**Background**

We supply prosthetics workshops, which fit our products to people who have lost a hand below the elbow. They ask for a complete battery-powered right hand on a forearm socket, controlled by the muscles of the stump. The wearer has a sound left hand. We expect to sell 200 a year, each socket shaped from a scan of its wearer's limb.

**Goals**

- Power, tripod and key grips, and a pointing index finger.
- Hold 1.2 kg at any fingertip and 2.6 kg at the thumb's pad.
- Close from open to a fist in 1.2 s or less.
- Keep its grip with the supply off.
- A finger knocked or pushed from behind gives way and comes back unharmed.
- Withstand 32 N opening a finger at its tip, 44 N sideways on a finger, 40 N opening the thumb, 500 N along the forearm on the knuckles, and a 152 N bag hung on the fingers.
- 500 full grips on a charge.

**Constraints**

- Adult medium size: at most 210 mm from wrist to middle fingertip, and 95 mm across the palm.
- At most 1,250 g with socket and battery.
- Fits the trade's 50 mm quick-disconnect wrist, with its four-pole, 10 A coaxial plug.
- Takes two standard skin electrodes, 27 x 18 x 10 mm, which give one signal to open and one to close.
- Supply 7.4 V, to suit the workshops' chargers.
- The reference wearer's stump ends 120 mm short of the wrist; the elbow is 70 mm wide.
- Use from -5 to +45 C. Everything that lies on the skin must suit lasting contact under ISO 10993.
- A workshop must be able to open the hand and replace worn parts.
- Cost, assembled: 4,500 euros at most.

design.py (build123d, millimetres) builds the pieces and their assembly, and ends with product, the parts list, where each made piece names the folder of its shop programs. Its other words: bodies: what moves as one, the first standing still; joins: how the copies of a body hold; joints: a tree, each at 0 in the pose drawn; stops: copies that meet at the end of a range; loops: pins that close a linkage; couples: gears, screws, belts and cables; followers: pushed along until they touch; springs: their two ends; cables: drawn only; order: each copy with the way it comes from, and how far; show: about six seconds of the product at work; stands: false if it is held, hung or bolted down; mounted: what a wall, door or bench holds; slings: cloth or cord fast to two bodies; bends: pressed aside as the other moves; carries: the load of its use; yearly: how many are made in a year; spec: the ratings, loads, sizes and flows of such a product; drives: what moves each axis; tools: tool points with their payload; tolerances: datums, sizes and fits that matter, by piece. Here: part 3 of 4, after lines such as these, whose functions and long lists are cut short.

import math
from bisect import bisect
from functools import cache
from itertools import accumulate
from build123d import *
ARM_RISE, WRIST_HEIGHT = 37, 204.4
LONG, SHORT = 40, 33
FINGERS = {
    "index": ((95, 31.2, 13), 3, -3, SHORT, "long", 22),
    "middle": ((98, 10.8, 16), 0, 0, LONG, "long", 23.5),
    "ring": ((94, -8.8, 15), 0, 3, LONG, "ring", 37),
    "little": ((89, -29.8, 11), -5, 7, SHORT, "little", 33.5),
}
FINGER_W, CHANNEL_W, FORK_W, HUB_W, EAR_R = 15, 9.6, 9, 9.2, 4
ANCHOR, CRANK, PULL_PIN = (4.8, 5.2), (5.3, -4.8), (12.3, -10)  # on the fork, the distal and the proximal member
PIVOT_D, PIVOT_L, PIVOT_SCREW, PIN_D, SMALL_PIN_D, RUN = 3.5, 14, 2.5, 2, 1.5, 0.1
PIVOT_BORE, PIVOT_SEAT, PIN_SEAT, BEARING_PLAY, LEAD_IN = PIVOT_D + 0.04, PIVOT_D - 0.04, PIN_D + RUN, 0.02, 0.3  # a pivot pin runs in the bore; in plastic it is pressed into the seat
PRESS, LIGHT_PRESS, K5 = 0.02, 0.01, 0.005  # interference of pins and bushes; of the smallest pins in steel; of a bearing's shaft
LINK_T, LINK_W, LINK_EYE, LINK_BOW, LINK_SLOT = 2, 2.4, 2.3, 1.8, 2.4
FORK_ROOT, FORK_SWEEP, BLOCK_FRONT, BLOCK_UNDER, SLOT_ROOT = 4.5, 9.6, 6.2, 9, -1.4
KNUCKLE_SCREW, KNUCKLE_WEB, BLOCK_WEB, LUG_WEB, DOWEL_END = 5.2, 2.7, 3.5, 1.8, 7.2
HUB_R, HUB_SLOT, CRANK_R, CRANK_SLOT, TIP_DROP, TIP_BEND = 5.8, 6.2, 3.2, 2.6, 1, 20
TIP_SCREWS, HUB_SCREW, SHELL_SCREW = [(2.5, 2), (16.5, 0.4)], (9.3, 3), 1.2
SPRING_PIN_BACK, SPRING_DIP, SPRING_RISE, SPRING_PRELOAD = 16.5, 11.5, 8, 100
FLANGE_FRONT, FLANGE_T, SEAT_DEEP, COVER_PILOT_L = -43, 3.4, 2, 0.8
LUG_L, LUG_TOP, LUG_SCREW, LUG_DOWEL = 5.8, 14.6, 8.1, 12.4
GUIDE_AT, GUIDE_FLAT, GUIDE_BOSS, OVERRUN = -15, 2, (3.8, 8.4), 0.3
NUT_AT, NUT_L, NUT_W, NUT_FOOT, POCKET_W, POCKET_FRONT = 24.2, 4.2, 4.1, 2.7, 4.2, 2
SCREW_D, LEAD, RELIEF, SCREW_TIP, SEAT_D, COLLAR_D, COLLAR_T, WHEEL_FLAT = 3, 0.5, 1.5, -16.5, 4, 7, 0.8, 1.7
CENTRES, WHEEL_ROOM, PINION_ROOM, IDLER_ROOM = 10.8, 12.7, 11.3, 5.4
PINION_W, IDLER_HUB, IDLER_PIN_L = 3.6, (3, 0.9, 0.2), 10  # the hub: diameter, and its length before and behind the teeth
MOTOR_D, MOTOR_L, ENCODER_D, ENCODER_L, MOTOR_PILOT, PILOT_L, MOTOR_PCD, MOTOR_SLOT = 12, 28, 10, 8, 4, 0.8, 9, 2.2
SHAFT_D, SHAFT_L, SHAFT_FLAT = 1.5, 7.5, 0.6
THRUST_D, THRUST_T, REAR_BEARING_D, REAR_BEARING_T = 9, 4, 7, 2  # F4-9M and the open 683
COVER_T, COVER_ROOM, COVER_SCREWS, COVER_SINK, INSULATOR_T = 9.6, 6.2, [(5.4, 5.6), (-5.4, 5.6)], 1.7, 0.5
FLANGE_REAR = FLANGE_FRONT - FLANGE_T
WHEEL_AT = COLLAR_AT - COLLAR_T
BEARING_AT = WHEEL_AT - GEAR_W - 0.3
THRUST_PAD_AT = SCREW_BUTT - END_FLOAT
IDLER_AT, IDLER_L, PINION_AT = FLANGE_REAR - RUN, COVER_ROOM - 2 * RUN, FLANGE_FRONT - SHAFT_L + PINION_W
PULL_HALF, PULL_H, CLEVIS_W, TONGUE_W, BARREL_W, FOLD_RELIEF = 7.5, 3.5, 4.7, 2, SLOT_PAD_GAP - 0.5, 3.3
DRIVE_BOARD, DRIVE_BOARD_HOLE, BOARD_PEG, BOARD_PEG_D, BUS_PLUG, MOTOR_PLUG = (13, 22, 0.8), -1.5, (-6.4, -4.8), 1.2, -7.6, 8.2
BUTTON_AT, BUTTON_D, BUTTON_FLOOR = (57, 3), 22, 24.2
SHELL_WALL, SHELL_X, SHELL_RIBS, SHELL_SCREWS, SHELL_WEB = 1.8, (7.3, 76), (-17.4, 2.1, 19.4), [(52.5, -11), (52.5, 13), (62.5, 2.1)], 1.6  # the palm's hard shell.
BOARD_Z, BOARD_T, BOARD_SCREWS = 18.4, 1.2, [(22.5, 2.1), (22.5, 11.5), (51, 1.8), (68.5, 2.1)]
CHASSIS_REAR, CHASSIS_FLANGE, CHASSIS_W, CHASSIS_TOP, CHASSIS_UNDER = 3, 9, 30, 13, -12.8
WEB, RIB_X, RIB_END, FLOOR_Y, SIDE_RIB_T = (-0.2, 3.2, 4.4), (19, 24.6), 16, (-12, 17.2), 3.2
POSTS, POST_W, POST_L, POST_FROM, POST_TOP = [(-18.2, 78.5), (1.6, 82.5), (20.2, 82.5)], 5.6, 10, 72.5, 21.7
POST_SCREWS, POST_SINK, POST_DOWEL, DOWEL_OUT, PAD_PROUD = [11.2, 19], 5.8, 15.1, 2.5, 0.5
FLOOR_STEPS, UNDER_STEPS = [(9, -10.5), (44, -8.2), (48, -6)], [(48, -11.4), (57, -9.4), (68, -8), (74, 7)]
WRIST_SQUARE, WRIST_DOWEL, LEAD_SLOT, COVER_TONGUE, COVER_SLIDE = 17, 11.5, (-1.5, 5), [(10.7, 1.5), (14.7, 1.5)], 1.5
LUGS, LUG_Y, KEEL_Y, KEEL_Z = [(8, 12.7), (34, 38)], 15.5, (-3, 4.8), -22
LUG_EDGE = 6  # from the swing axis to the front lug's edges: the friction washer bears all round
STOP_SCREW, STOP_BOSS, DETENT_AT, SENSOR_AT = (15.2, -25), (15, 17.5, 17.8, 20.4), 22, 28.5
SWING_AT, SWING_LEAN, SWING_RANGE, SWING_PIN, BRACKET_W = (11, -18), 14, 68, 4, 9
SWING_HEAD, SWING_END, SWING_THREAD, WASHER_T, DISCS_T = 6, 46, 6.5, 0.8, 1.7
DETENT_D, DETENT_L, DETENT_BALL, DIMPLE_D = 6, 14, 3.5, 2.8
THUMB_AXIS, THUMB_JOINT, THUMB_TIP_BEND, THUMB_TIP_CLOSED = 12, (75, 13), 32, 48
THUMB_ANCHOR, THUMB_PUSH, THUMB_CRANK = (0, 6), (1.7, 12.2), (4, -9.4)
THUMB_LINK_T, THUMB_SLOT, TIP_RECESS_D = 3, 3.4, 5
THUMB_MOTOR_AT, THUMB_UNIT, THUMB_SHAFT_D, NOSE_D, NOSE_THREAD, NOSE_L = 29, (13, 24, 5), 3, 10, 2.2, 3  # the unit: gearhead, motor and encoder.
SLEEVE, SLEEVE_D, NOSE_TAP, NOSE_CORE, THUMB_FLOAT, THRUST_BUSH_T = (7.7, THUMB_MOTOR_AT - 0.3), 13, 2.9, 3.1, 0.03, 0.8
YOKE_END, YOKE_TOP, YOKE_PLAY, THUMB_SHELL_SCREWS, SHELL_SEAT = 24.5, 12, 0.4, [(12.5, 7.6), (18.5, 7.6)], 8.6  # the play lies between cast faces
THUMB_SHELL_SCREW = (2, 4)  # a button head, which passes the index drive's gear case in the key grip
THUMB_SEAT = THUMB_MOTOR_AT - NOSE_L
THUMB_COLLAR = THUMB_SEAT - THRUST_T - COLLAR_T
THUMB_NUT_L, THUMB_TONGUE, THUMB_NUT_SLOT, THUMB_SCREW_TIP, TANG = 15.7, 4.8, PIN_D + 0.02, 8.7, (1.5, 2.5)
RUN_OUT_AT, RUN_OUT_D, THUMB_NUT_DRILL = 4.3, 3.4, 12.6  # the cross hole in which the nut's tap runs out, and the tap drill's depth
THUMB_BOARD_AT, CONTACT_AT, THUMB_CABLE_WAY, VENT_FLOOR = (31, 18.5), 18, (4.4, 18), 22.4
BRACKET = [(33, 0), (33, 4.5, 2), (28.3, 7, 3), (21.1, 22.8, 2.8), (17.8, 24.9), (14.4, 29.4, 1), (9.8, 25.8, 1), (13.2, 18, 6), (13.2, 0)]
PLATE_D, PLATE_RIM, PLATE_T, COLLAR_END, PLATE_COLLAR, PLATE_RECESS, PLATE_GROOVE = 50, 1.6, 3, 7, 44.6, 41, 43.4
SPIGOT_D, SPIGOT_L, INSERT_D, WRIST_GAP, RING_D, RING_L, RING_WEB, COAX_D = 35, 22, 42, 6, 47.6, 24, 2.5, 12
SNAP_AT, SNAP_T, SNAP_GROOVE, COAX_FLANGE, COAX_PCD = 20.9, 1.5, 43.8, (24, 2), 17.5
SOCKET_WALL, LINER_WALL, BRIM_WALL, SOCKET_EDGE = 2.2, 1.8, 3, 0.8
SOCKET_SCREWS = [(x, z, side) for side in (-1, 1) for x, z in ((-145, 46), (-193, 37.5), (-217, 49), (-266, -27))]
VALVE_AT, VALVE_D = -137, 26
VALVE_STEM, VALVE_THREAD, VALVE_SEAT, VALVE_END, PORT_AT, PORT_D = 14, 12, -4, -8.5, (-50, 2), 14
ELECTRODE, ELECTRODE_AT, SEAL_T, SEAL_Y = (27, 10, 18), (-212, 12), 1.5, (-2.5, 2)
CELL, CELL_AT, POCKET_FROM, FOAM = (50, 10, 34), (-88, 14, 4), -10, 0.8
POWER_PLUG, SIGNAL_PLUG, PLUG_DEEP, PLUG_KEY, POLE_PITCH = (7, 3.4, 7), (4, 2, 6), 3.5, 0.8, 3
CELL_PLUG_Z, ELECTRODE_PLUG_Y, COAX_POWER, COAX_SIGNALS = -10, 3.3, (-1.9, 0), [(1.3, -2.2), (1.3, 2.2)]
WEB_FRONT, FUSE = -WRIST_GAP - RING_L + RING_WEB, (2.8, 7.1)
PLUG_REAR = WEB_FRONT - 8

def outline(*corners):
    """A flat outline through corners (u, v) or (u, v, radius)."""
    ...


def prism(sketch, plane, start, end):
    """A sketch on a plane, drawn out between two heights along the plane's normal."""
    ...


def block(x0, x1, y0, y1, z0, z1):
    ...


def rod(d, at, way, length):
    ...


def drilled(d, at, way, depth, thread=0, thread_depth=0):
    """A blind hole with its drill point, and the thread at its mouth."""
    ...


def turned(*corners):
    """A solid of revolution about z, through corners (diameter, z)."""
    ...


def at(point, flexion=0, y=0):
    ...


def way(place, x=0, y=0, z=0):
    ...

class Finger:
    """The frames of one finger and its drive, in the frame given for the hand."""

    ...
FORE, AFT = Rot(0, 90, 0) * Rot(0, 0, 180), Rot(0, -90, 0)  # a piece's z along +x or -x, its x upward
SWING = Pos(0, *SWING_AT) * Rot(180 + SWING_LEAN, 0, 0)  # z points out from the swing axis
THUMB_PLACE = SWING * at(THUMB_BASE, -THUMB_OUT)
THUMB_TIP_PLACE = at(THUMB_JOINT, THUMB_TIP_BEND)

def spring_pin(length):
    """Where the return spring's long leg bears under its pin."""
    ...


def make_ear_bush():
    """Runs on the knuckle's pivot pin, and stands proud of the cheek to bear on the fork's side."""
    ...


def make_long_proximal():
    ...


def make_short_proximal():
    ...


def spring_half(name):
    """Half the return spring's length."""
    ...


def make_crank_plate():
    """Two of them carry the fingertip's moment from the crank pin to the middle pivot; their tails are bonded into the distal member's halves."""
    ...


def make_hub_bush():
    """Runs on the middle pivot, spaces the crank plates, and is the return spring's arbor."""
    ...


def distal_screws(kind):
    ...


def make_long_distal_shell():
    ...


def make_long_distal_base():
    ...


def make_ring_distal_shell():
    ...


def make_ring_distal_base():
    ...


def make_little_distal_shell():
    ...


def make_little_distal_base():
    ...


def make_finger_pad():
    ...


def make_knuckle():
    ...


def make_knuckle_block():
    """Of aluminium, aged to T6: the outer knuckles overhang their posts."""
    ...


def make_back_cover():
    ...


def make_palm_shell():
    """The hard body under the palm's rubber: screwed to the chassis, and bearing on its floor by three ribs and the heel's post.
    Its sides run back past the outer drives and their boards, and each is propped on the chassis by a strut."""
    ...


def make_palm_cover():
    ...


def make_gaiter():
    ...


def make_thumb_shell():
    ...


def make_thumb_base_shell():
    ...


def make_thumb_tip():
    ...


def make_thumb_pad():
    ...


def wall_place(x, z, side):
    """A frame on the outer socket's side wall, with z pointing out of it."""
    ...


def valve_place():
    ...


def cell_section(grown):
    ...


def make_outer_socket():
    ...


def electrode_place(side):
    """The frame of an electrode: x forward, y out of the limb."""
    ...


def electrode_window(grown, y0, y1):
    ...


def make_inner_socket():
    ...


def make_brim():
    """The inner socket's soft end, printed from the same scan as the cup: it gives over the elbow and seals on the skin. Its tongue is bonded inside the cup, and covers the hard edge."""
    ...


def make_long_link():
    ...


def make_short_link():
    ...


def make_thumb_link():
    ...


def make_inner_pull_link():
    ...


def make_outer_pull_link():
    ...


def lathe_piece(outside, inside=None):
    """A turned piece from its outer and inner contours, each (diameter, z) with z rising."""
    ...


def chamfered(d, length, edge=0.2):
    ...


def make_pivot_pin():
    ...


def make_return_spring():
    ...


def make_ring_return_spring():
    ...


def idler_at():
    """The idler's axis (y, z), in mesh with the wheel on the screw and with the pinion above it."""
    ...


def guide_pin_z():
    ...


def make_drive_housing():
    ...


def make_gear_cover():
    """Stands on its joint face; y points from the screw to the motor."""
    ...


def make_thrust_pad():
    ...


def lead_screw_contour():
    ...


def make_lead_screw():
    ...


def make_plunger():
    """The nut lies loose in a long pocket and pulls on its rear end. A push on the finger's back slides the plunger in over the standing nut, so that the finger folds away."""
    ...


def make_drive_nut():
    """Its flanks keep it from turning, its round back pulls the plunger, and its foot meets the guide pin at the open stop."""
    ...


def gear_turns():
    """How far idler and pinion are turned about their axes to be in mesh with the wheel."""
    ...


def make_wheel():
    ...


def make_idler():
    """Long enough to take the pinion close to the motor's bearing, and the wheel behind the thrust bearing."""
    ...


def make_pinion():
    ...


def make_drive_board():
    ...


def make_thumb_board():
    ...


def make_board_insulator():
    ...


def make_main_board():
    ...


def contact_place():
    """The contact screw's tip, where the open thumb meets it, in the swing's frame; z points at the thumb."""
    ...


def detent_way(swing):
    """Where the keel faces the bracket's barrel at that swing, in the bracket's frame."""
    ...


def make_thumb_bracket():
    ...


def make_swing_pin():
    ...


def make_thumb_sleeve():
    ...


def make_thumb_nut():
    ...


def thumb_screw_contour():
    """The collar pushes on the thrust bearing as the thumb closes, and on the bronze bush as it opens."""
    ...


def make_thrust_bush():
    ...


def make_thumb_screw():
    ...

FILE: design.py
# ---- Chassis and wrist

def chassis_tiers():
    """The chassis in plan: (outlines, height) of each tier above its floor, and (outline, height) of each below."""
    (near, thin, thick), (left, right), (rib0, rib1), half_w, r = WEB, FLOOR_Y, RIB_X, CHASSIS_W / 2, 3.1
    (_, floor), (middle, middle_top), (front, front_top) = FLOOR_STEPS
    (stop0, stop1, heel, edge), lateral, half = STOP_BOSS, math.radians(SWING_LEAN + SWING_RANGE), POST_W / 2

    def flank(y, end, side, back):
        """A post's wide side, from where it leaves its rib."""
        return [(end - POST_L - 4, back, 4.1), (end - POST_L, y + side * half), (end, y + side * half)]

    (left_y, left_end), (y, end), (right_y, right_end) = POSTS
    low, high = left_y + half - SIDE_RIB_T, right_y - half + SIDE_RIB_T
    left_flank, right_flank = flank(left_y, left_end, -1, low), flank(right_y, right_end, 1, high)
    side_ribs = [[(front, low), *left_flank, (left_end, left_y + half), (front, left_y + half)], [(front, high), *right_flank, (right_end, right_y - half), (front, right_y - half)]]
    rib = [(rib1, thin, r), (rib1, RIB_END, 1), (rib0, RIB_END, 1)]
    web = [*flank(y, end, -1, near), (end, thick), (front + 5, thick), (front + 1, thin), *rib]
    rear = [(rib0, thin, r), (CHASSIS_FLANGE, thin, r), (CHASSIS_FLANGE, half_w), (CHASSIS_REAR, half_w), (CHASSIS_REAR, -half_w), (CHASSIS_FLANGE, -half_w), (CHASSIS_FLANGE, near, r)]
    nose = [*left_flank, (end, y - half), *right_flank[::-1]]
    shelf = lambda x: [(x, near, r), (x, low), *nose, (max(x, front - 1), high), *([(x, high - front + 1 + x)] if x < front else []), (x, thin, r), *rib, *rear]
    plan = [(CHASSIS_REAR, half_w), (CHASSIS_REAR, -half_w), (CHASSIS_FLANGE + 1, -half_w), (CHASSIS_FLANGE + 8, left, 4.1), (middle + low - left, left, 4.1), (middle, low), *nose, (front - 1, high), (front - 1 - high + right, right, 4.1),
            (rib1 + 5, right), (rib1, RIB_END), (rib0, RIB_END, 4.1), (stop1, edge), (CHASSIS_FLANGE + 4, edge), (CHASSIS_FLANGE - 1.5, half_w, 4.1)]
    above = [([[(POST_FROM, y - half), (end, y - half), (end, y + half), (POST_FROM, y + half)] for y, end in POSTS], POST_TOP),
             ([[(rib0, near), *web]], BOARD_Z),
             ([[*web, *rear], *side_ribs], CHASSIS_TOP),
             ([shelf(front)], front_top),
             ([shelf(middle)], middle_top),
             ([plan], floor)]
    (a0, a1), (b0, b1), (keel0, keel1), lug = *LUGS, KEEL_Y, SWING_AT[0] + LUG_EDGE
    below = [([(STOP_SCREW[0] - 3, 0.5), (STOP_SCREW[0] + 2.8, 0.5), (STOP_SCREW[0] + 2.8, keel1), (STOP_SCREW[0] - 3, keel1)], STOP_SCREW[1] - 2.8),
             ([(b0, keel1), (b1, keel1), (b1, lug, 1), (b0, lug)], SWING_AT[1] - LUG_EDGE),
             ([(a0, keel0, 2), (b1, keel0, 2), (b1, lug, 1), (b0, lug), (b0, keel1, 1.6), (a1, keel1, 1.6), (a1, LUG_Y), (a0, LUG_Y, 1)], KEEL_Z),
             ([(stop0, heel), (stop1, heel), (stop1, edge), (stop0, edge)], SWING_AT[1] + (BRACKET_W / 2 - (heel - SWING_AT[0]) * math.cos(lateral)) / math.sin(lateral))]  # the lateral stop
    return above, below


def floor_under(x):
    """The height of the floor's underside."""
    return [CHASSIS_UNDER, *(under for start, under in UNDER_STEPS if start <= x)][-1]


def chassis_holes():
    """Each hole's mouth, way, drill, depth, thread and thread depth; no thread: reamed or plain."""
    square, rear, (y, z) = WRIST_SQUARE / 2, (1, 0, 0), SWING_AT
    return {
        "wrist": [((CHASSIS_REAR, a, b), rear, 2.5, 6.5, 3, 6.5) for a in (square, -square) for b in (square, -square)],
        "dowel": [((CHASSIS_REAR, WRIST_DOWEL, 0), rear, PIN_D - PRESS, 6 - DOWEL_OUT + 0.6, 0, 0)],
        "post": [((end, a, h), (-1, 0, 0), 2.5, 7, 3, 5.5) for a, end in POSTS for h in POST_SCREWS],
        "post dowel": [((end, a, POST_DOWEL), (-1, 0, 0), PIN_D - PRESS, 6 - DOWEL_OUT + 0.6, 0, 0) for a, end in POSTS[::2]],
        "palm": [((a, b, floor_under(a)), (0, 0, 1), 2.05, 7.6, 2.5, 6.5) for a, b in SHELL_SCREWS],
        "board": [((a, b, BOARD_Z), (0, 0, -1), 1.6, 6.5, 2, 5) for a, b in BOARD_SCREWS],
        "cover": [((a, b, CHASSIS_TOP), (0, 0, -1), 1.6, 6, 2, 4.5) for a, b in COVER_TONGUE],
        "swing": [((LUGS[0][0], y, z), rear, SWING_HEAD + 0.05, 6, 0, 0), ((LUGS[1][0] - 1, y, z), rear, SWING_PIN + 0.05, 6, 0, 0)],
        "detent": [((DETENT_AT, KEEL_Y[0], z), (0, 1, 0), DETENT_D - 1, 8.5, DETENT_D, 8.5)],
        "sensor": [((SENSOR_AT, KEEL_Y[0], z), (0, 1, 0), 3.05, 8.5, 0, 0)],
        "stop screw": [((STOP_SCREW[0], 0.5, STOP_SCREW[1]), (0, 1, 0), 2.5, 5, 3, 5)],
    }


@cache
def chassis_blank():
    above, below = chassis_tiers()
    with BuildPart() as part:
        for outlines, top in above:
            add([prism(outline(*corners), Plane.XY, CHASSIS_UNDER, top) for corners in outlines])
        for x, under in UNDER_STEPS:
            add(block(x, 90, -30, 30, -30, under), mode=Mode.SUBTRACT)
        for corners, under in below:
            add(prism(outline(*corners), Plane.XY, under, CHASSIS_UNDER))
    return part.part


def make_chassis():
    with BuildPart() as part:
        add(chassis_blank())
        add(block(0, RIB_X[0], -CHASSIS_W, LEAD_SLOT[0], -LEAD_SLOT[1] / 2, LEAD_SLOT[1] / 2), mode=Mode.SUBTRACT)  # the wrist's lead is laid in from the side, with its plug on
        for holes in chassis_holes().values():
            for mouth, toward, d, depth, thread, thread_depth in holes:
                add(drilled(thread, mouth, toward, depth) if thread_depth == depth else drilled(d, mouth, toward, depth, thread, thread_depth), mode=Mode.SUBTRACT)
    return part.part


def wrist_plate_contours():
    outside = [(PLATE_D - 0.6, 0), (PLATE_D, 0.3), (PLATE_D, PLATE_RIM), (PLATE_COLLAR + 1, PLATE_RIM), (PLATE_COLLAR + 1, PLATE_T), (PLATE_GROOVE, PLATE_T), (PLATE_GROOVE, 5.1), (PLATE_COLLAR, 5.1), (PLATE_COLLAR, 5.6), (PLATE_GROOVE - 0.4, COLLAR_END)]
    return outside, [(15, 0), (15, PLATE_T), (PLATE_RECESS, PLATE_T), (PLATE_RECESS, COLLAR_END)]


def make_wrist_plate():
    with BuildPart() as part:
        add(lathe_piece(*wrist_plate_contours()))
        with GridLocations(WRIST_SQUARE, WRIST_SQUARE, 2, 2):
            Hole(1.7)
        with Locations((0, -WRIST_DOWEL)):
            Hole((PIN_D + 0.02) / 2)
    return part.part


def ring_contours():
    grooves = [corner for z in (6, 14) for corner in ((RING_D, z), (RING_D - 2, z), (RING_D - 2, z + 3), (RING_D, z + 3))]  # key the resin
    return [(RING_D - 1, 0), (RING_D, 0.5), *grooves, (RING_D, RING_L)], [(COAX_D, 0), (COAX_D, RING_WEB), (INSERT_D, RING_WEB), (INSERT_D, RING_L - 0.5), (INSERT_D + 1, RING_L)]


def make_lamination_ring():
    """Takes the insert of the trade's 50 mm quick-disconnect wrist."""
    with BuildPart() as part:
        add(lathe_piece(*ring_contours()))
        add(rod(SNAP_GROOVE, (0, 0, SNAP_AT), (0, 0, 1), SNAP_T + RUN), mode=Mode.SUBTRACT)
        with PolarLocations(COAX_PCD / 2, 2):  # M2, for the coaxial plug
            Hole(1)
    return part.part


# ---- Bought parts

def socket_screw(d, length):
    head = {1.6: 3, 2: 3.8, 2.5: 4.5, 3: 5.5}[d]
    with BuildPart() as part:
        add(turned((0, -length), (d * 0.75, -length), (d, -length + d / 8), (d, 0), (head, 0), (head, d * 0.9), (head - d / 6, d), (0, d)))
        with BuildSketch(Plane.XY.offset(d)):
            RegularPolygon(head * 0.26, 6)
        extrude(amount=-d / 2, mode=Mode.SUBTRACT)
    return part.part


def button_screw(d, length):
    head, high = (3.5, 1.3) if d == 2 else (1.9 * d - 0.02, 0.55 * d)
    with BuildPart() as part:
        add(turned((0, -length), (d * 0.75, -length), (d, -length + d / 8), (d, 0), (head, 0), (head, 0.2), (head * 0.72, high, d * 0.4), (0, high)))
        with BuildSketch(Plane.XY.offset(high)):
            RegularPolygon(d * 0.36, 6)
        extrude(amount=-high * 0.7, mode=Mode.SUBTRACT)
    return part.part


def tapping_screw(d, length):
    return lathe_piece([(0.3, -length), (d, -length + 0.8 * d), (d, 0), (1.9 * d, 0), (1.9 * d, 0.45 * d), (1.35 * d, 0.83 * d)])

def set_screw(d, length):
    with BuildPart() as part:
        add(turned((0, -length), (d * 0.77, -length), (d, -length + d * 0.12), (d, 0), (0, 0)))
        with BuildSketch():
            RegularPolygon(d * 0.29, 6)
        extrude(amount=-2, mode=Mode.SUBTRACT)
    return part.part


def lock_nut():
    """ISO 10511 M4."""
    with BuildPart() as part:
        with BuildSketch():
            RegularPolygon(3.5, 6, major_radius=False)
        extrude(amount=5)
        add(turned((4, 0), (7, 0), (8.1, 0.4), (8.1, 2.8), (7, 3.2), (6.6, 3.2), (6.6, 4.5), (5.6, 5), (4, 5)), mode=Mode.INTERSECT)
    return part.part


def make_disc_springs():
    """Two pairs, rim to rim, as squeezed."""
    half = DISCS_T / 2
    return lathe_piece([(4.6, 0), (8, 0.05), (8, DISCS_T - 0.05), (4.6, DISCS_T)], [(4.2, 0), (4.2, half - 0.05), (7.6, half), (4.2, half + 0.05), (4.2, DISCS_T)])


def make_snap_ring():
    with BuildPart() as part:
        with BuildSketch(Plane.XZ):
            with Locations(((SNAP_GROOVE - SNAP_T) / 2, SNAP_T / 2)):
                Circle(SNAP_T / 2)
        revolve(revolution_arc=335)
    return part.part


def dowel(d, length):
    return lathe_piece(chamfered(d, length, d / 10))


def ring(inside, outside, z0, z1):
    return lathe_piece([(outside, z0), (outside, z1)], [(inside, z0), (inside, z1)])


def make_finger_motor():
    """Coreless motor and encoder; the shaft points along +z from the face."""
    end, pilot = -MOTOR_L - ENCODER_L, [(MOTOR_PILOT, 0), (MOTOR_PILOT, PILOT_L - LEAD_IN), (MOTOR_PILOT - 2 * LEAD_IN, PILOT_L)]
    with BuildPart() as part:
        add(turned((0, end), (ENCODER_D, end), (ENCODER_D, -MOTOR_L), (MOTOR_D, -MOTOR_L), (MOTOR_D, 0), *pilot, (SHAFT_D + 0.04, PILOT_L), (SHAFT_D + 0.04, -5), (0, -5)))
        add([rod(1.6, (0, y, 0), (0, 0, -1), 3) for y in (MOTOR_PCD / 2, -MOTOR_PCD / 2)], mode=Mode.SUBTRACT)
    return part.part


def make_finger_motor_shaft():
    with BuildPart() as part:
        add(lathe_piece([(SHAFT_D, -4.9), (SHAFT_D, SHAFT_L - 0.1), (SHAFT_D - 0.2, SHAFT_L)]))
        add(block(SHAFT_FLAT, SHAFT_D, -SHAFT_D, SHAFT_D, SHAFT_L - PINION_W, SHAFT_L), mode=Mode.SUBTRACT)
    return part.part


def make_thumb_motor():
    """Gearhead with a threaded nose, coreless motor and encoder."""
    head, motor, end = (-length for length in accumulate(THUMB_UNIT))
    nose = [(NOSE_D, 0), (NOSE_D, NOSE_THREAD), (THRUST_D - RUN, NOSE_THREAD), (THRUST_D - RUN, NOSE_L)]
    seam = [(MOTOR_D, head - 0.3), (MOTOR_D - 0.6, head), (MOTOR_D, head + 0.3)]
    return lathe_piece([(ENCODER_D, end), (ENCODER_D, motor), (MOTOR_D, motor), *seam, (MOTOR_D, 0), *nose], [(0, end), (0, -5), (THUMB_SHAFT_D + 0.04, -5), (THUMB_SHAFT_D + 0.04, NOSE_L)])


def make_thumb_motor_shaft():
    with BuildPart() as part:
        add(rod(THUMB_SHAFT_D, (0, 0, -4.9), (0, 0, 1), 4.9 + NOSE_L + TANG[1] + 0.2))
        add([block(-2, 2, TANG[0] / 2, 2, NOSE_L, 9), block(-2, 2, -2, -TANG[0] / 2, NOSE_L, 9)], mode=Mode.SUBTRACT)
    return part.part


def make_thrust_race():
    """The standing washer of the thrust bearing, with its balls and cage."""
    return lathe_piece([(THRUST_D, 0), (THRUST_D, 1.2), (8.2, 1.2), (8.2, 2.8)], [(4.2, 0), (4.2, 1.2), (4.8, 1.2), (4.8, 2.8)])


def make_coupling_spigot():
    with BuildPart() as part:
        add(lathe_piece([(SPIGOT_D - 2, -SPIGOT_L), (SPIGOT_D, 1 - SPIGOT_L), (SPIGOT_D, -15), (SPIGOT_D + 3, -14), (SPIGOT_D + 3, -12), (SPIGOT_D, -11), (SPIGOT_D, -2.4), (SPIGOT_D - 1.2, -2.4), (SPIGOT_D - 1.2, -1.6), (SPIGOT_D, -1.6), (SPIGOT_D, 0)],
                        [(31, -SPIGOT_L), (31, -3), (COAX_D, -3), (COAX_D, 0)]))
        with GridLocations(WRIST_SQUARE, WRIST_SQUARE, 2, 2):
            Hole(1.6)
    return part.part


def make_coupling_insert():
    rear, front, d = WEB_FRONT, -WRIST_GAP - RING_L + SNAP_AT, SPIGOT_D + 0.06
    return lathe_piece([(INSERT_D - 1, rear), (INSERT_D + 0.08, rear + 0.5), (INSERT_D + 0.08, front)], [(d, rear), (d, -15.05), (d + 3, -14.05), (d + 3, -11.95), (d, -10.95), (d, front)])


def make_coaxial_bush():
    return lathe_piece([(COAX_D - 1, -17), (COAX_D + 0.03, -16), (COAX_D + 0.03, 0), (COAX_D + 2, 0), (COAX_D + 2, PLATE_T)], [(8.1, -17), (8.1, -11), (6.1, -11), (6.1, -6), (4.1, -6), (4.1, -1.5), (0, -1.5), (0, PLATE_T)])


def plug_body(size, less=0.0):
    """A plug along z, whose cut corner keys it; z = 0 at its socket's mouth. less: what the socket is smaller a side."""
    w, t = size[0] / 2 - less, size[1] / 2 - less
    return prism(outline((-t, -w), (t, -w), (t, w - PLUG_KEY), (t - PLUG_KEY, w), (-t, w)), Plane.XY, -PLUG_DEEP, size[2] - PLUG_DEEP)


def make_power_plug():
    with BuildPart() as part:
        add(plug_body(POWER_PLUG))
        with GridLocations(1, POLE_PITCH, 1, 2):
            Hole(0.8)
    return part.part


def make_signal_plug():
    with BuildPart() as part:
        add(plug_body(SIGNAL_PLUG))
    return part.part


def coax_sockets():
    return [Pos(*point, PLUG_REAR) * Rot(180, 0, 0) for point in (COAX_POWER, *COAX_SIGNALS)]


def make_coaxial_plug():
    """Screwed to the ring's web from the hand's side. It draws out that way, and brings its three leads' plugs and both fuses with it."""
    (flange, thick), d = COAX_FLANGE, COAX_D - RUN
    pin = [(8, WEB_FRONT + thick), (8, -11.2), (6, -11.2), (6, -6.2), (4, -6.2), (4, -2)]
    with BuildPart() as part:
        add(lathe_piece([(COAX_D - 1, PLUG_REAR), (d, PLUG_REAR + 1), (d, WEB_FRONT), (flange, WEB_FRONT), (flange, WEB_FRONT + thick), *pin]))
        with PolarLocations(COAX_PCD / 2, 2):
            Hole(1.1)
        add([place * plug_body(size, PRESS) for place, size in zip(coax_sockets(), (POWER_PLUG, SIGNAL_PLUG, SIGNAL_PLUG))], mode=Mode.SUBTRACT)
    return part.part


def make_detent():
    """Spring plunger; z = 0 at its front face."""
    return lathe_piece([(DETENT_D, -DETENT_L), (DETENT_D, -0.5), (DETENT_D - 1, 0)], [(0, -DETENT_L), (0, -4), (DETENT_BALL + 0.04, -4), (DETENT_BALL + 0.04, 0)])


def make_detent_ball():
    with BuildPart() as part:
        with Locations((0, 0, -0.85)):
            Sphere(DETENT_BALL / 2)
    return part.part


def make_button():
    return lathe_piece([(BUTTON_D, 0), (BUTTON_D, 0.7), (13, 0.7), (12.4, 0.45), (11.4, 0.45), (9, 1, 6)])


def make_valve():
    stem = [(VALVE_THREAD - 1, VALVE_END), (VALVE_THREAD, VALVE_END + 0.5), (VALVE_THREAD, VALVE_SEAT), (VALVE_STEM, VALVE_SEAT), (VALVE_STEM, -1)]
    return lathe_piece([*stem, (VALVE_D, -1), (VALVE_D, 3.5, 3), (15, 6), (14, 5), (13, 6.5)], [(6, VALVE_END), (6, 0), (0, 0), (0, 6.5)])


def make_charge_port():
    return lathe_piece([(PORT_D - 1, -9), (PORT_D, -8), (PORT_D, -1), (PORT_D + 4, -1), (PORT_D + 4, 0.5), (PORT_D + 2, 1.2)], [(0, -9), (0, 1.6), (8, 1.6), (8, -3), (11, -3), (11, 1.2)])


def make_cell_sleeve():
    """Foam, squeezed by a third between the cell and its pocket."""
    with BuildPart() as part:
        add(prism(cell_section(FOAM + RUN), Plane.YZ, POCKET_FROM - 3, CELL[0] / 2 + FOAM + RUN))
        add(prism(cell_section(-0.3), Plane.YZ, POCKET_FROM - 3, CELL[0] / 2), mode=Mode.SUBTRACT)
    return part.part


CELL_SOCKET = Location(Plane((-CELL[0] / 2, 0, CELL_PLUG_Z), x_dir=(0, 1, 0), z_dir=(-1, 0, 0)))
ELECTRODE_SOCKET = Location(Plane((ELECTRODE[0] / 2, ELECTRODE_PLUG_Y, 0), x_dir=(0, 1, 0), z_dir=(1, 0, 0)))


def cased(size, radius, socket, plug):
    with BuildPart() as part:
        Box(*size)
        fillet(part.edges(), radius)
        add(socket * plug_body(plug, PRESS), mode=Mode.SUBTRACT)
    return part.part


def make_electrode_seal():
    """Holds the electrode on the muscle as the limb swells and shrinks, and keeps the socket airtight."""
    with BuildPart() as part:
        add(electrode_window(SEAL_T, *SEAL_Y))
        add(electrode_window(-0.25, *SEAL_Y), mode=Mode.SUBTRACT)
    return part.part


# ---- Assembly

ARM = Pos(0, 0, WRIST_HEIGHT) * Rot(0, -ARM_RISE, 0)
DIGITS = [Finger(name, ARM) for name in FINGERS]
INDEX, MIDDLE, RING, LITTLE = DIGITS
BRACKET_AT, THUMB_AT = ARM * SWING, ARM * THUMB_PLACE
TIP_AT, THUMB_DRIVE = THUMB_AT * THUMB_TIP_PLACE, THUMB_AT * Pos(0, 0, THUMB_AXIS)
HOLES = chassis_holes()
ELECTRODES, CELLS = [ARM * electrode_place(side) for side in (1, -1)], [ARM * Pos(CELL_AT[0], side * CELL_AT[1], CELL_AT[2]) for side in (1, -1)]
POWER_PLUGS = [*(place * CELL_SOCKET for place in CELLS), ARM * FORE * coax_sockets()[0]]
SIGNAL_PLUGS = [*(place * ELECTRODE_SOCKET for place in ELECTRODES), *(ARM * FORE * place for place in coax_sockets()[1:])]
FUSES = [place * Pos(0, 0, SIGNAL_PLUG[2] - PLUG_DEEP) for place in SIGNAL_PLUGS[2:]]


def sideways(place, point, y, side=1):
    """A frame at a point (x, z) and at y, with z along +y or -y."""
    return place * at(point, 0, y) * Rot(-90 * side, 0, 0)


def aft(place, x, y=0, z=0):
    return place * Pos(x, y, z) * AFT


def in_hole(hole, out):
    """A frame on a chassis hole's axis, so far out of its mouth, with z pointing out."""
    return ARM * Location(Plane(Vector(hole[0]) - Vector(hole[1]) * out, z_dir=-Vector(hole[1])))


def board_place(f):
    return aft(f.drive, FLANGE_REAR - COVER_T - INSULATOR_T, 0, CENTRES / 2 - DRIVE_BOARD_HOLE)


def spring_place(f):
    return f.proximal * at((f.length, 0), -SPRING_DIP, -spring_half(f.name)) * Rot(-90, 0, -90)


IDLER_TURN, PINION_TURN = gear_turns()
DETENT_PLACE = in_hole(HOLES["detent"][0], -9.3) * Rot(180, 0, 0)

if __name__ == "__main__":
    long_proximal, short_proximal, long_link, short_link = make_long_proximal(), make_short_proximal(), make_long_link(), make_short_link()
    long_shell, long_base, pad, spring, ring_spring = make_long_distal_shell(), make_long_distal_base(), make_finger_pad(), make_return_spring(), make_ring_return_spring()
    crank_plate, hub_bush, ear_bush, idler, fuse = make_crank_plate(), make_hub_bush(), make_ear_bush(), make_idler(), dowel(*FUSE)
    inner_link, outer_link, pivot_pin, knuckle = make_inner_pull_link(), make_outer_pull_link(), make_pivot_pin(), make_knuckle()
    housing, gear_cover, lead_screw, plunger, nut = make_drive_housing(), make_gear_cover(), make_lead_screw(), make_plunger(), make_drive_nut()
    wheel, pinion, motor, motor_shaft, drive_board = make_wheel(), make_pinion(), make_finger_motor(), make_finger_motor_shaft(), make_drive_board()
    thrust_race, thrust_washer, outer_ring, inner_ring = make_thrust_race(), ring(SEAT_D, THRUST_D - 0.2, 2.8, THRUST_T), ring(4.4, REAR_BEARING_D, 0, REAR_BEARING_T), ring(3, 4.3, 0, REAR_BEARING_T)
    pivot_screw, shell_screw, socket_fixing, insert = button_screw(PIVOT_SCREW, 6), tapping_screw(SHELL_SCREW, 5), button_screw(3, 6), ring(3, 4, -4, 0)
    m16x4, m16x12, m2x5, m25x8, m3x12 = (socket_screw(*size) for size in ((1.6, 4), (1.6, 12), (2, 5), (2.5, 8), (3, 12)))
    thumb_shell_screw = button_screw(*THUMB_SHELL_SCREW)
    pin15x5, pin15x6, pin15x8, pin15x10 = (dowel(SMALL_PIN_D, length) for length in (5, 6, 8, IDLER_PIN_L))
    pin2x6, pin2x8, pin2x9, pin2x10, pin2x14, grub = *(dowel(PIN_D, length) for length in (6, 8, 9, 10, 14)), set_screw(3, 8)
    electrode, cell, cell_sleeve, block_screw = cased(ELECTRODE, 1.5, ELECTRODE_SOCKET, SIGNAL_PLUG), cased(CELL, 3, CELL_SOCKET, POWER_PLUG), make_cell_sleeve(), button_screw(3, 8)
    seal, power_plug, signal_plug = make_electrode_seal(), make_power_plug(), make_signal_plug()
    thrust_pad, insulator, palm_screw = make_thrust_pad(), make_board_insulator(), button_screw(2.5, 6)
    cover_rear, seat_at = FLANGE_REAR - COVER_T, FLANGE_REAR + SEAT_DEEP
    assembly = Compound(children=[
        ARM * make_outer_socket(),  # Outer socket-1
        ARM * make_inner_socket(),  # Inner socket-1
        ARM * make_brim(),  # Brim-1
        *[ARM * wall_place(*screw) * Pos(0, 0, -0.3) * socket_fixing for screw in SOCKET_SCREWS],  # Socket screw
        *[ARM * wall_place(*screw) * Pos(0, 0, -SOCKET_WALL - 0.4) * insert for screw in SOCKET_SCREWS],  # Socket insert
        *[place * electrode for place in ELECTRODES],  # Electrode
        *[place * seal for place in ELECTRODES],  # Electrode seal
        *[place * cell for place in CELLS],  # Cell
        *[place * cell_sleeve for place in CELLS],  # Cell sleeve
        *[place * power_plug for place in POWER_PLUGS],  # Power plug
        *[place * signal_plug for place in SIGNAL_PLUGS],  # Signal plug
        *[place * fuse for place in FUSES],  # Electrode fuse
        ARM * valve_place() * ring(VALVE_THREAD, VALVE_STEM, VALVE_END, VALVE_SEAT),  # Valve housing-1
        ARM * valve_place() * make_valve(),  # Valve-1
        ARM * wall_place(*PORT_AT, 1) * make_charge_port(),  # Charge port-1
        ARM * Pos(-WRIST_GAP - RING_L, 0, 0) * FORE * make_lamination_ring(),  # Lamination ring-1
        ARM * FORE * make_coupling_insert(),  # Coupling insert-1
        ARM * Pos(SNAP_AT - WRIST_GAP - RING_L, 0, 0) * FORE * make_snap_ring(),  # Snap ring-1
        ARM * FORE * make_coaxial_plug(),  # Coaxial plug-1
        *[ARM * Pos(WEB_FRONT + COAX_FLANGE[1], 0, side * COAX_PCD / 2) * FORE * m2x5 for side in (1, -1)],  # Plug screw
        ARM * FORE * make_coupling_spigot(),  # Coupling spigot-1
        ARM * FORE * make_coaxial_bush(),  # Coaxial bush-1
        ARM * FORE * make_wrist_plate(),  # Wrist plate-1
        *[in_hole(hole, 6) * m3x12 for hole in HOLES["wrist"]],  # Wrist screw
        in_hole(HOLES["dowel"][0], DOWEL_OUT - 6) * pin2x6,  # Wrist dowel-1
        ARM * make_chassis(),  # Chassis-1
        *[in_hole(hole, DOWEL_OUT - 6) * pin2x6 for hole in HOLES["post dowel"]],  # Block dowel
        ARM * make_knuckle_block(),  # Knuckle block-1
        *[in_hole(hole, BLOCK_WEB) * block_screw for hole in HOLES["post"]],  # Block screw
        ARM * Pos(0, 0, BOARD_Z) * make_main_board(),  # Main board-1
        *[in_hole(hole, BOARD_T) * m2x5 for hole in HOLES["board"]],  # Main board screw
        ARM * make_back_cover(),  # Back cover-1
        *[in_hole(hole, 1.6) * m2x5 for hole in HOLES["cover"]],  # Back cover screw
        ARM * Pos(*BUTTON_AT, BUTTON_FLOOR) * make_button(),  # Program button-1
        ARM * make_palm_shell(),  # Palm shell-1
        *[in_hole(hole, SHELL_WEB) * palm_screw for hole in HOLES["palm"]],  # Palm screw
        ARM * make_palm_cover(),  # Palm cover-1
        ARM * make_gaiter(),  # Gaiter-1
        *[f.drive * housing for f in DIGITS],  # Drive housing
        *[f.drive * Pos(LUG_WEB, 0, LUG_SCREW) * FORE * m25x8 for f in DIGITS],  # Drive screw
        *[aft(f.drive, DOWEL_END, 0, LUG_DOWEL) * pin2x10 for f in DIGITS],  # Drive dowel
        *[aft(f.motor, 0) * motor for f in DIGITS],  # Finger motor
        *[aft(f.motor, 0) * Rot(0, 0, PINION_TURN) * motor_shaft for f in DIGITS],  # Finger motor shaft
        *[aft(f.drive, FLANGE_REAR + 1.7, side * MOTOR_PCD / 2, CENTRES) * m16x4 for f in DIGITS for side in (1, -1)],  # Motor screw
        *[aft(f.drive, PINION_AT, 0, CENTRES) * Rot(0, 0, PINION_TURN) * pinion for f in DIGITS],  # Pinion
        *[aft(f.drive, FLANGE_FRONT - 0.2, *idler_at()) * pin15x10 for f in DIGITS],  # Idler pin
        *[aft(f.drive, IDLER_AT, *idler_at()) * Rot(0, 0, IDLER_TURN) * idler for f in DIGITS],  # Idler
        *[aft(f.drive, WHEEL_AT) * wheel for f in DIGITS],  # Wheel
        *[aft(f.drive, SCREW_TIP) * lead_screw for f in DIGITS],  # Lead screw
        *[aft(f.drive, seat_at) * thrust_race for f in DIGITS],  # Thrust race
        *[aft(f.drive, seat_at) * thrust_washer for f in DIGITS],  # Thrust washer
        *[aft(f.drive, BEARING_AT) * outer_ring for f in DIGITS],  # Bearing outer ring
        *[aft(f.drive, BEARING_AT) * inner_ring for f in DIGITS],  # Bearing inner ring
        *[aft(f.drive, FLANGE_REAR) * Rot(0, 0, -90) * gear_cover for f in DIGITS],  # Gear cover
        *[aft(f.drive, THRUST_PAD_AT) * thrust_pad for f in DIGITS],  # Thrust pad
        *[aft(f.drive, cover_rear + COVER_SINK, y, z) * m16x12 for f in DIGITS for y, z in COVER_SCREWS],  # Gear cover screw
        *[board_place(f) * Pos(0, 0, -INSULATOR_T) * insulator for f in DIGITS],  # Board insulator
        *[board_place(f) * drive_board for f in DIGITS],  # Drive board
        *[board_place(f) * Pos(DRIVE_BOARD_HOLE, 0, DRIVE_BOARD[2]) * m16x4 for f in DIGITS],  # Drive board screw
        *[aft(f.plunger, 0) * plunger for f in DIGITS],  # Plunger
        *[aft(f.plunger, -NUT_AT) * nut for f in DIGITS],  # Drive nut
        *[sideways(f.drive, (GUIDE_AT, guide_pin_z()), -4) * pin15x8 for f in DIGITS],  # Guide pin
        *[sideways(f.plunger, (0, 0), -3) * pin15x6 for f in DIGITS],  # Plunger pin
        *[f.pull * inner_link for f in DIGITS],  # Inner pull link
        *[f.pull * Pos(PULL_HALF, 0, 0) * outer_link for f in DIGITS],  # Outer pull link
        *[sideways(f.pull, (PULL_HALF, 0), -2.5) * pin15x5 for f in DIGITS],  # Fold pin
        *[sideways(f.pull, (2 * PULL_HALF, 0), -7) * pin2x14 for f in DIGITS],  # Pull pin
        *[f.proximal * long_proximal for f in (MIDDLE, RING)],  # Long proximal
        *[f.proximal * short_proximal for f in (INDEX, LITTLE)],  # Short proximal
        *[sideways(f.proximal, (0, 0), side * (FORK_W / 2 + RUN), side) * ear_bush for f in DIGITS for side in (1, -1)],  # Ear bush
        *[sideways(f.link, (0, 0), LINK_T / 2, -1) * long_link for f in (MIDDLE, RING)],  # Long link
        *[sideways(f.link, (0, 0), LINK_T / 2, -1) * short_link for f in (INDEX, LITTLE)],  # Short link
        *[f.distal * long_shell for f in (INDEX, MIDDLE)],  # Long distal shell
        *[f.distal * long_base for f in (INDEX, MIDDLE)],  # Long distal base
        RING.distal * make_ring_distal_shell(),  # Ring distal shell-1
        RING.distal * make_ring_distal_base(),  # Ring distal base-1
        LITTLE.distal * make_little_distal_shell(),  # Little distal shell-1
        LITTLE.distal * make_little_distal_base(),  # Little distal base-1
        *[sideways(f.distal, (p.X, p.Z), -2, -1) * shell_screw for f in DIGITS for p in distal_screws(f.kind)],  # Distal screw
        *[f.tip * pad for f in DIGITS],  # Finger pad
        *[f.knuckle * knuckle for f in DIGITS],  # Knuckle
        *[aft(f.knuckle, -BLOCK_FRONT - KNUCKLE_WEB, 0, KNUCKLE_SCREW) * m25x8 for f in DIGITS],  # Knuckle screw
        *[sideways(f.knuckle, ANCHOR, -4) * pin2x8 for f in DIGITS],  # Anchor pin
        *[sideways(f.distal, (0, 0), y, -1) * crank_plate for f in DIGITS for y in (HUB_W / 2, -HUB_SLOT / 2)],  # Crank plate
        *[sideways(f.distal, (0, 0), -HUB_W / 2) * hub_bush for f in DIGITS],  # Hub bush
        *[sideways(f.distal, CRANK, -4.5) * pin2x9 for f in DIGITS],  # Crank pin
        *[sideways(f.distal, (0, 0), -PIVOT_L / 2) * pivot_pin for f in DIGITS],  # Pivot pin
        *[sideways(f.distal, (0, 0), side * PIVOT_L / 2, side) * pivot_screw for f in DIGITS for side in (1, -1)],  # Pivot screw
        *[spring_place(f) * spring for f in (INDEX, MIDDLE)],  # Return spring
        *[spring_place(f) * ring_spring for f in (RING, LITTLE)],  # Ring return spring
        *[sideways(f.proximal, spring_pin(f.length), -7.3) * pin2x6 for f in DIGITS],  # Spring pin
        BRACKET_AT * make_thumb_bracket(),  # Thumb bracket-1
        BRACKET_AT * Pos(LUGS[0][0], 0, 0) * FORE * make_swing_pin(),  # Swing pin-1
        BRACKET_AT * FORE * ring(SWING_PIN + RUN, BRACKET_W, BRACKET[0][0], LUGS[1][0]),  # Friction washer-1
        BRACKET_AT * Pos(LUGS[1][1], 0, 0) * FORE * ring(4.3, 9, 0, WASHER_T),  # Swing washer-1
        BRACKET_AT * Pos(LUGS[1][1] + WASHER_T, 0, 0) * FORE * make_disc_springs(),  # Disc springs-1
        BRACKET_AT * Pos(LUGS[1][1] + WASHER_T + DISCS_T, 0, 0) * FORE * lock_nut(),  # Swing nut-1
        in_hole(HOLES["stop screw"][0], 0.72) * grub,  # Stop screw-1
        DETENT_PLACE * make_detent(),  # Detent-1
        DETENT_PLACE * make_detent_ball(),  # Detent ball-1
        in_hole(HOLES["sensor"][0], -8.5) * dowel(3, 8),  # Thumb sensor-1
        BRACKET_AT * Location(Plane(Vector(SENSOR_AT, 0, 0) + detent_way(0) * 3.4, z_dir=detent_way(0))) * lathe_piece(chamfered(3, 1)),  # Magnet-1
        BRACKET_AT * contact_place() * Pos(0, 0, -8) * Rot(180, 0, 0) * grub,  # Contact screw-1
        *[sideways(THUMB_AT, point, -4) * pin2x8 for point in (THUMB_ANCHOR, THUMB_PUSH)],  # Bracket pin
        THUMB_AT * make_thumb_shell(),  # Thumb shell-1
        THUMB_AT * make_thumb_base_shell(),  # Thumb base shell-1
        *[sideways(THUMB_AT, point, side * SHELL_SEAT, side) * thumb_shell_screw for side in (1, -1) for point in THUMB_SHELL_SCREWS],  # Thumb shell screw
        *[sideways(THUMB_AT, point, -PIVOT_L / 2) * pivot_pin for point in ((0, 0), THUMB_JOINT)],  # Pivot pin
        *[sideways(THUMB_AT, point, side * PIVOT_L / 2, side) * pivot_screw for point in ((0, 0), THUMB_JOINT) for side in (1, -1)],  # Pivot screw
        *[sideways(f.knuckle, (0, 0), -PIVOT_L / 2) * pivot_pin for f in DIGITS],  # Pivot pin
        *[sideways(f.knuckle, (0, 0), side * PIVOT_L / 2, side) * pivot_screw for f in DIGITS for side in (1, -1)],  # Pivot screw
        THUMB_AT * make_thumb_sleeve(),  # Thumb sleeve-1
        aft(THUMB_DRIVE, THUMB_MOTOR_AT) * make_thumb_motor(),  # Thumb motor-1
        aft(THUMB_DRIVE, THUMB_MOTOR_AT) * make_thumb_motor_shaft(),  # Thumb motor shaft-1
        aft(THUMB_DRIVE, THUMB_SEAT) * thrust_race,  # Thrust race-5
        aft(THUMB_DRIVE, THUMB_SEAT) * thrust_washer,  # Thrust washer-5
        aft(THUMB_DRIVE, THUMB_COLLAR - THUMB_FLOAT) * make_thrust_bush(),  # Thrust bush-1
        THUMB_DRIVE * Pos(THUMB_SCREW_TIP, 0, 0) * FORE * make_thumb_screw(),  # Thumb screw-1
        THUMB_DRIVE * Pos(THUMB_PUSH[0], 0, 0) * FORE * make_thumb_nut(),  # Thumb nut-1
        THUMB_AT * at(THUMB_BOARD_AT) * make_thumb_board(),  # Thumb board-1
        sideways(THUMB_AT, (0, 0), THUMB_LINK_T / 2, -1) * make_thumb_link(),  # Thumb link-1
        TIP_AT * make_thumb_tip(),  # Thumb tip-1
        TIP_AT * make_thumb_pad(),  # Thumb pad-1
        sideways(TIP_AT, THUMB_CRANK, -4.5) * pin2x9,  # Crank pin-5
    ])


# ---- The product

def copies(name, *numbers):
    return [f"{name}-{n}" for n in numbers]


def each(number, *names):
    return [f"{name}-{number}" for name in names]


def pair(name, number):
    return copies(name, 2 * number - 1, 2 * number)


def members(f):
    """A finger's proximal member, coupling link, distal shell, distal base and return spring."""
    size, twin = ("Long", f.number - 1) if f.length == LONG else ("Short", 1 if f is INDEX else 2)
    kind, number = f.kind.capitalize(), f.number if f.kind == "long" else 1
    spring = f"Return spring-{f.number}" if f.kind == "long" else f"Ring return spring-{f.number - 2}"
    return f"{size} proximal-{twin}", f"{size} link-{twin}", f"{kind} distal shell-{number}", f"{kind} distal base-{number}", spring


def made(name, material, finish, **more):
    return name, {"folder": name.lower().replace(" ", "_"), "material": material, "finish": finish, **more}


def thread(male, d, pitch, start, end):
    return {"male": male, "d": d, "pitch": pitch, "from": start, "to": end}


def hinge(name, on, moves, place, axis=(0, 1, 0), **more):
    return {"name": name, "type": "hinge", "on": on, "moves": moves, "at": place.position, "axis": way(place, *axis), **more}


def loop(first, second, place, **more):
    return {"between": [first, second], "at": place.position, "axis": way(place, y=1), **more}


def put(what, place=None, travel=(0, 0, 0), *further):
    """A step of the order; the moves lead from the piece's place outward, in the frame given."""
    step = {"put": [what] if isinstance(what, str) else what}
    if further:
        return step | {"path": [way(place, *move) for move in (travel, *further)]}
    return step | ({"from": way(place, *travel).normalized(), "travel": Vector(travel).length} if place else {})


def group(name, *steps):
    return {"group": name, "steps": list(steps)}


def drive_steps(f):
    n, d = f.number, f.drive
    return group(
        f"{f.name} drive", put(f"Drive housing-{n}"), put(f"Drive dowel-{n}", d, (5, 0, 0)), put(f"Idler pin-{n}", d, (-6, 0, 0)),
        group(f"{f.name} plunger", put(f"Plunger-{n}"), put(f"Drive nut-{n}", d, (0, 0, -7))), put(f"@{f.name} plunger", d, (40, 0, 0)), put(f"Guide pin-{n}", d, (0, 10, 0)),
        # The thrust bearing is pressed on while the screw's collar can still stand on an anvil
        group(f"{f.name} screw", put(f"Lead screw-{n}"), put(each(n, "Thrust race", "Thrust washer"), d, (34, 0, 0)), put(f"Wheel-{n}", d, (-9, 0, 0)), put(each(n, "Bearing outer ring", "Bearing inner ring"), d, (-6, 0, 0))),
        put(f"@{f.name} screw", d, (-36, 0, 0)),
        put(each(n, "Finger motor", "Finger motor shaft"), d, (PILOT_L + RUN, 0, 0), (0, 0, 16)), put(pair("Motor screw", n), d, (-8, 0, 0)), put(f"Pinion-{n}", d, (-8, 0, 0)), put(f"Idler-{n}", d, (-12, 0, 0)),
        group(f"{f.name} cover", put(f"Gear cover-{n}"), put(f"Thrust pad-{n}", d, (12, 0, 0))), put(f"@{f.name} cover", d, (-12, 0, 0)),
        put(pair("Gear cover screw", n), d, (-16, 0, 0)), put(f"Board insulator-{n}", d, (-5, 0, 0)), put(f"Drive board-{n}", d, (-5, 0, 0)), put(f"Drive board screw-{n}", d, (-7, 0, 0)))

def finger_steps(f):
    n, p, (proximal_member, link, shell, base, spring) = f.number, f.proximal, members(f)
    side, plates, bushes = 1 if f is INDEX else -1, pair("Crank plate", n), pair("Ear bush", n)
    return [group(
        f"{f.name} finger", put(base), put(plates[0], f.distal, (-22, 0, 0)), put(each(n, "Hub bush", "Crank pin"), p, (0, -11, 0)), put(link, p, (0, -8, 0)), put(spring, p, (0, -9, 0)), put(f"Finger pad-{n}", p, (0, -10, 0)),
        group(f"{f.name} shell", put(shell), put(plates[1], f.distal, (-22, 0, 0))), put(f"@{f.name} shell", p, (0, -10, 0)), put(copies("Distal screw", 3 * n - 2, 3 * n - 1, 3 * n), p, (0, -10, 0)),
        group(f"{f.name} proximal", put(proximal_member), put(bushes[0], p, (0, 5, 0)), put(bushes[1], p, (0, -5, 0))), put(f"@{f.name} proximal", f.distal, (-40, 0, 0)),
        put(f"Pivot pin-{n}", p, (0, 17, 0)), put(f"Pivot screw-{2 * n - 1}", p, (0, 7, 0)), put(f"Pivot screw-{2 * n}", p, (0, -7, 0)), put(f"Spring pin-{n}", p, (0, -9, 0)),
        group(f"{f.name} pull link", put(f"Inner pull link-{n}"), put(f"Outer pull link-{n}", f.pull, (6, 0, 0)), put(f"Fold pin-{n}", p, (0, 7, 0))),
        put(f"@{f.name} pull link", f.pull, (0, 0, -12)), put(f"Pull pin-{n}", p, (0, 17, 0)),
        put(f"Knuckle-{n}", f.knuckle, (-22, 0, 0)), put([f"Anchor pin-{n}", f"Pivot pin-{n + 6}"], p, (0, 17, 0)), put(f"Pivot screw-{2 * n + 11}", p, (0, 7, 0)), put(f"Pivot screw-{2 * n + 12}", p, (0, -7, 0))),
        put(f"@{f.name} finger", f.drive, (30, 0, 0)), put(f"Knuckle screw-{n}", f.knuckle, (-18, 0, 0), (0, 0, 15)), put(f"Plunger pin-{n}", f.knuckle, (0, side * 7, 0), (0, 0, -20))]


BLACK, RUBBER, STEEL, ALLOY, BRASS, BRONZE = "#1d1f22 plastic", "#3a3c3d plastic", "stainless steel", "aluminium", "brass", "phosphor bronze"
FINGER_MOTOR = "coreless DC motor 12 x 28 with ball bearings and a two-channel encoder 10 x 8, 6 V, 12000 rpm, 10.5 mNm and 2.2 A at stall"
THUMB_MOTOR = "coreless DC motor 12 x 24 with a 16:1 gearhead 12 x 13 and a two-channel encoder 10 x 5, 6 V, 13700 rpm, 5.3 mNm and 1.3 A at stall"
DETENT = "spring plunger M6 x 14 with 3.5 ball, 19 to 28 N"
COUPLING, COAX, THRUST = "quick-disconnect wrist coupling, 50 mm size, with ball race, friction ratchet and knurled insert", "coaxial wrist plug with flange, 4-pole slip ring, 10 A", "thrust ball bearing F4-9M"
SCREW_END, THUMB_THREAD = lead_screw_contour()[2][1], thumb_screw_contour()[2][1]

pieces = dict([
    *(made(name, "PA12", BLACK) for name in ("Outer socket", "Back cover", "Palm shell", "Long distal shell", "Long distal base", "Ring distal shell", "Ring distal base",
                                             "Little distal shell", "Little distal base", "Thumb shell", "Thumb base shell", "Thumb tip")),
    *(made(name, "aluminium A356", "#1d1f22 paint") for name in ("Long proximal", "Short proximal")),
    made("Crank plate", "aluminium 7075-T6", "#1d1f22 paint"),
    made("Inner socket", "PA12", "#3d4148 plastic"), made("Brim", "resin", "#3d4148 plastic"),  # the brim's resin is elastic, 80 Shore A, and made for lasting skin contact
    *(made(name, "rubber EPDM", RUBBER) for name in ("Palm cover", "Gaiter")),
    *(made(name, "rubber NBR", "black rubber") for name in ("Finger pad", "Thumb pad")),
    *(made(name, "aluminium A356", ALLOY) for name in ("Knuckle block", "Knuckle", "Drive housing", "Thumb bracket", "Thumb sleeve")),
    *(made(name, "aluminium 6061-T6", ALLOY) for name in ("Lamination ring", "Wrist plate", "Gear cover")),
    made("Chassis", "aluminium 7075-T6", ALLOY),
    *(made(name, "stainless spring steel 301", STEEL) for name in ("Long link", "Short link")),
    made("Thumb link", "stainless steel 304", STEEL),
    *(made(name, "stainless steel 303", STEEL) for name in ("Pivot pin", "Pinion", "Plunger")),
    made("Swing pin", "stainless steel 303", STEEL, threads=[thread(True, SWING_PIN, 0.7, (0, 0, SWING_END - LUGS[0][0]), (0, 0, SWING_END - LUGS[0][0] - SWING_THREAD))]),
    made("Lead screw", "stainless steel 303", STEEL, threads=[thread(True, SCREW_D, LEAD, (0, 0, 0), (0, 0, SCREW_END))]),
    made("Thumb screw", "stainless steel 303", STEEL, threads=[thread(True, SCREW_D, LEAD, (0, 0, 0), (0, 0, THUMB_THREAD))]),
    made("Drive nut", BRONZE, BRONZE, threads=[thread(False, SCREW_D, LEAD, (0, 0, NUT_L), (0, 0, 0))]),
    made("Thumb nut", BRONZE, BRONZE, threads=[thread(False, SCREW_D, LEAD, (0, 0, THUMB_NUT_L), (0, 0, RUN_OUT_AT))]),
    *(made(name, "alloy steel 42CrMo4", BRASS) for name in ("Inner pull link", "Outer pull link")),
    made("Wheel", "brass C360", BRASS),
    *(made(name, BRONZE, BRONZE) for name in ("Thrust pad", "Thrust bush", "Idler", "Hub bush", "Ear bush")),
    made("Board insulator", "PET", "white plastic"),
    *(made(name, "spring steel", "zinc steel", flexible=True) for name in ("Return spring", "Ring return spring")),
    *(made(name, "FR4", "green plastic") for name in ("Main board", "Drive board", "Thumb board")),
]) | {name: {"bought": size} for size, names in {
    "ISO4762 M1.6x4": ["Motor screw", "Drive board screw"], "ISO4762 M1.6x12": ["Gear cover screw"], "ISO4762 M2x5": ["Main board screw", "Back cover screw", "Plug screw"],
    "ISO7380 M2.5x6": ["Palm screw", "Pivot screw"], "ISO4762 M2.5x8": ["Drive screw", "Knuckle screw"],
    "ISO7380 M3x8": ["Block screw"], "ISO4762 M3x12": ["Wrist screw"], "ISO7380 M3x6": ["Socket screw"], "INSERT M3x4": ["Socket insert"],
    "ISO4026 M3x8": ["Stop screw", "Contact screw"], "MAGNET 3x1": ["Magnet"],
    "ISO2338 1.5x8": ["Guide pin"], "ISO2338 2x6": ["Spring pin", "Block dowel", "Wrist dowel"], "ISO2338 2x10": ["Drive dowel"],
    "ISO7089 M4": ["Swing washer"], "ISO10511 M4": ["Swing nut"],
}.items() for name in names} | {
    **{name: {"bought": f"hardened stainless dowel pin {size}, ISO 8734 C", "finish": STEEL, "material": "steel"} for name, size in (
        ("Fold pin", "1.5 x 5"), ("Plunger pin", "1.5 x 6"), ("Idler pin", "1.5 x 10"), ("Anchor pin", "2 x 8"), ("Crank pin", "2 x 9"), ("Bracket pin", "2 x 8"), ("Pull pin", "2 x 14"))},
    "Distal screw": {"bought": "TAPPING 1.2x5", "finish": "blackened steel"},
    "Thumb shell screw": {"bought": "button head socket screw M2 x 4, head 3.5 x 1.3", "finish": STEEL, "material": "steel",
                          "threads": [thread(True, THUMB_SHELL_SCREW[0], 0.4, (0, 0, 0), (0, 0, -THUMB_SHELL_SCREW[1]))]},
    "Finger motor": {"bought": FINGER_MOTOR, "finish": STEEL, "material": "steel", "grams": 18, "threads": [thread(False, 1.6, 0.35, (0, y, 0), (0, y, -3)) for y in (MOTOR_PCD / 2, -MOTOR_PCD / 2)]},
    "Finger motor shaft": {"bought": FINGER_MOTOR, "finish": STEEL, "material": "steel", "grams": 0.17},
    "Thumb motor": {"bought": THUMB_MOTOR, "finish": STEEL, "material": "steel", "grams": 22, "threads": [thread(True, NOSE_D, 0.5, (0, 0, 0), (0, 0, NOSE_THREAD))]},
    "Thumb motor shaft": {"bought": THUMB_MOTOR, "finish": STEEL, "material": "steel", "grams": 0.5},
    **{name: {"bought": "open ball bearing 683, 3 x 7 x 2", "finish": STEEL, "material": "steel", "grams": grams} for name, grams in (("Bearing outer ring", 0.22), ("Bearing inner ring", 0.1))},
    "Thrust race": {"bought": THRUST, "finish": STEEL, "material": "steel", "grams": 0.8},
    "Thrust washer": {"bought": THRUST, "finish": STEEL, "material": "steel", "grams": 0.4},
    "Coupling spigot": {"bought": COUPLING, "finish": "blackened steel", "material": "steel", "grams": 55},
    "Coupling insert": {"bought": COUPLING, "finish": "blackened steel", "material": "steel", "grams": 42},
    "Coaxial bush": {"bought": COAX, "finish": "black plastic", "material": "acetal (POM)", "grams": 4},
    "Coaxial plug": {"bought": COAX, "finish": "black plastic", "material": "acetal (POM)", "grams": 6},
    "Detent ball": {"bought": DETENT, "finish": STEEL, "material": "steel"},
    "Detent": {"bought": DETENT, "finish": STEEL, "material": "steel", "grams": 2, "threads": [thread(True, DETENT_D, 1, (0, 0, 0), (0, 0, -DETENT_L))]},
    "Disc springs": {"bought": "stack of four stainless disc springs DIN 2093 A 8, 2 long when free, 420 N at 1.7", "finish": STEEL, "material": "steel"},
    "Friction washer": {"bought": "friction washer 4.1 x 9 x 1", "finish": "brown plastic", "material": "phenolic laminate"},
    "Snap ring": {"bought": "round-wire snap ring 1.5 for a 42 bore", "finish": STEEL, "material": "steel"},
    "Thumb sensor": {"bought": "Hall switch in a 3 x 8 barrel, 3.3 V, on at 20 mT and off at 14", "finish": "black plastic", "material": "PBT", "grams": 0.3},
    "Program button": {"bought": "membrane switch 22 mm with adhesive back and a 60 mm lead", "finish": "#2c2e30 plastic", "material": "PET", "grams": 0.5},
    "Electrode": {"bought": "myoelectric electrode 27 x 18 x 10, 5 to 19 V", "finish": "grey plastic", "material": "ABS", "grams": 4.4},
    "Electrode seal": {"bought": "soft suspension frame for a 27 x 18 electrode, airtight", "finish": "grey plastic", "material": "TPU"},
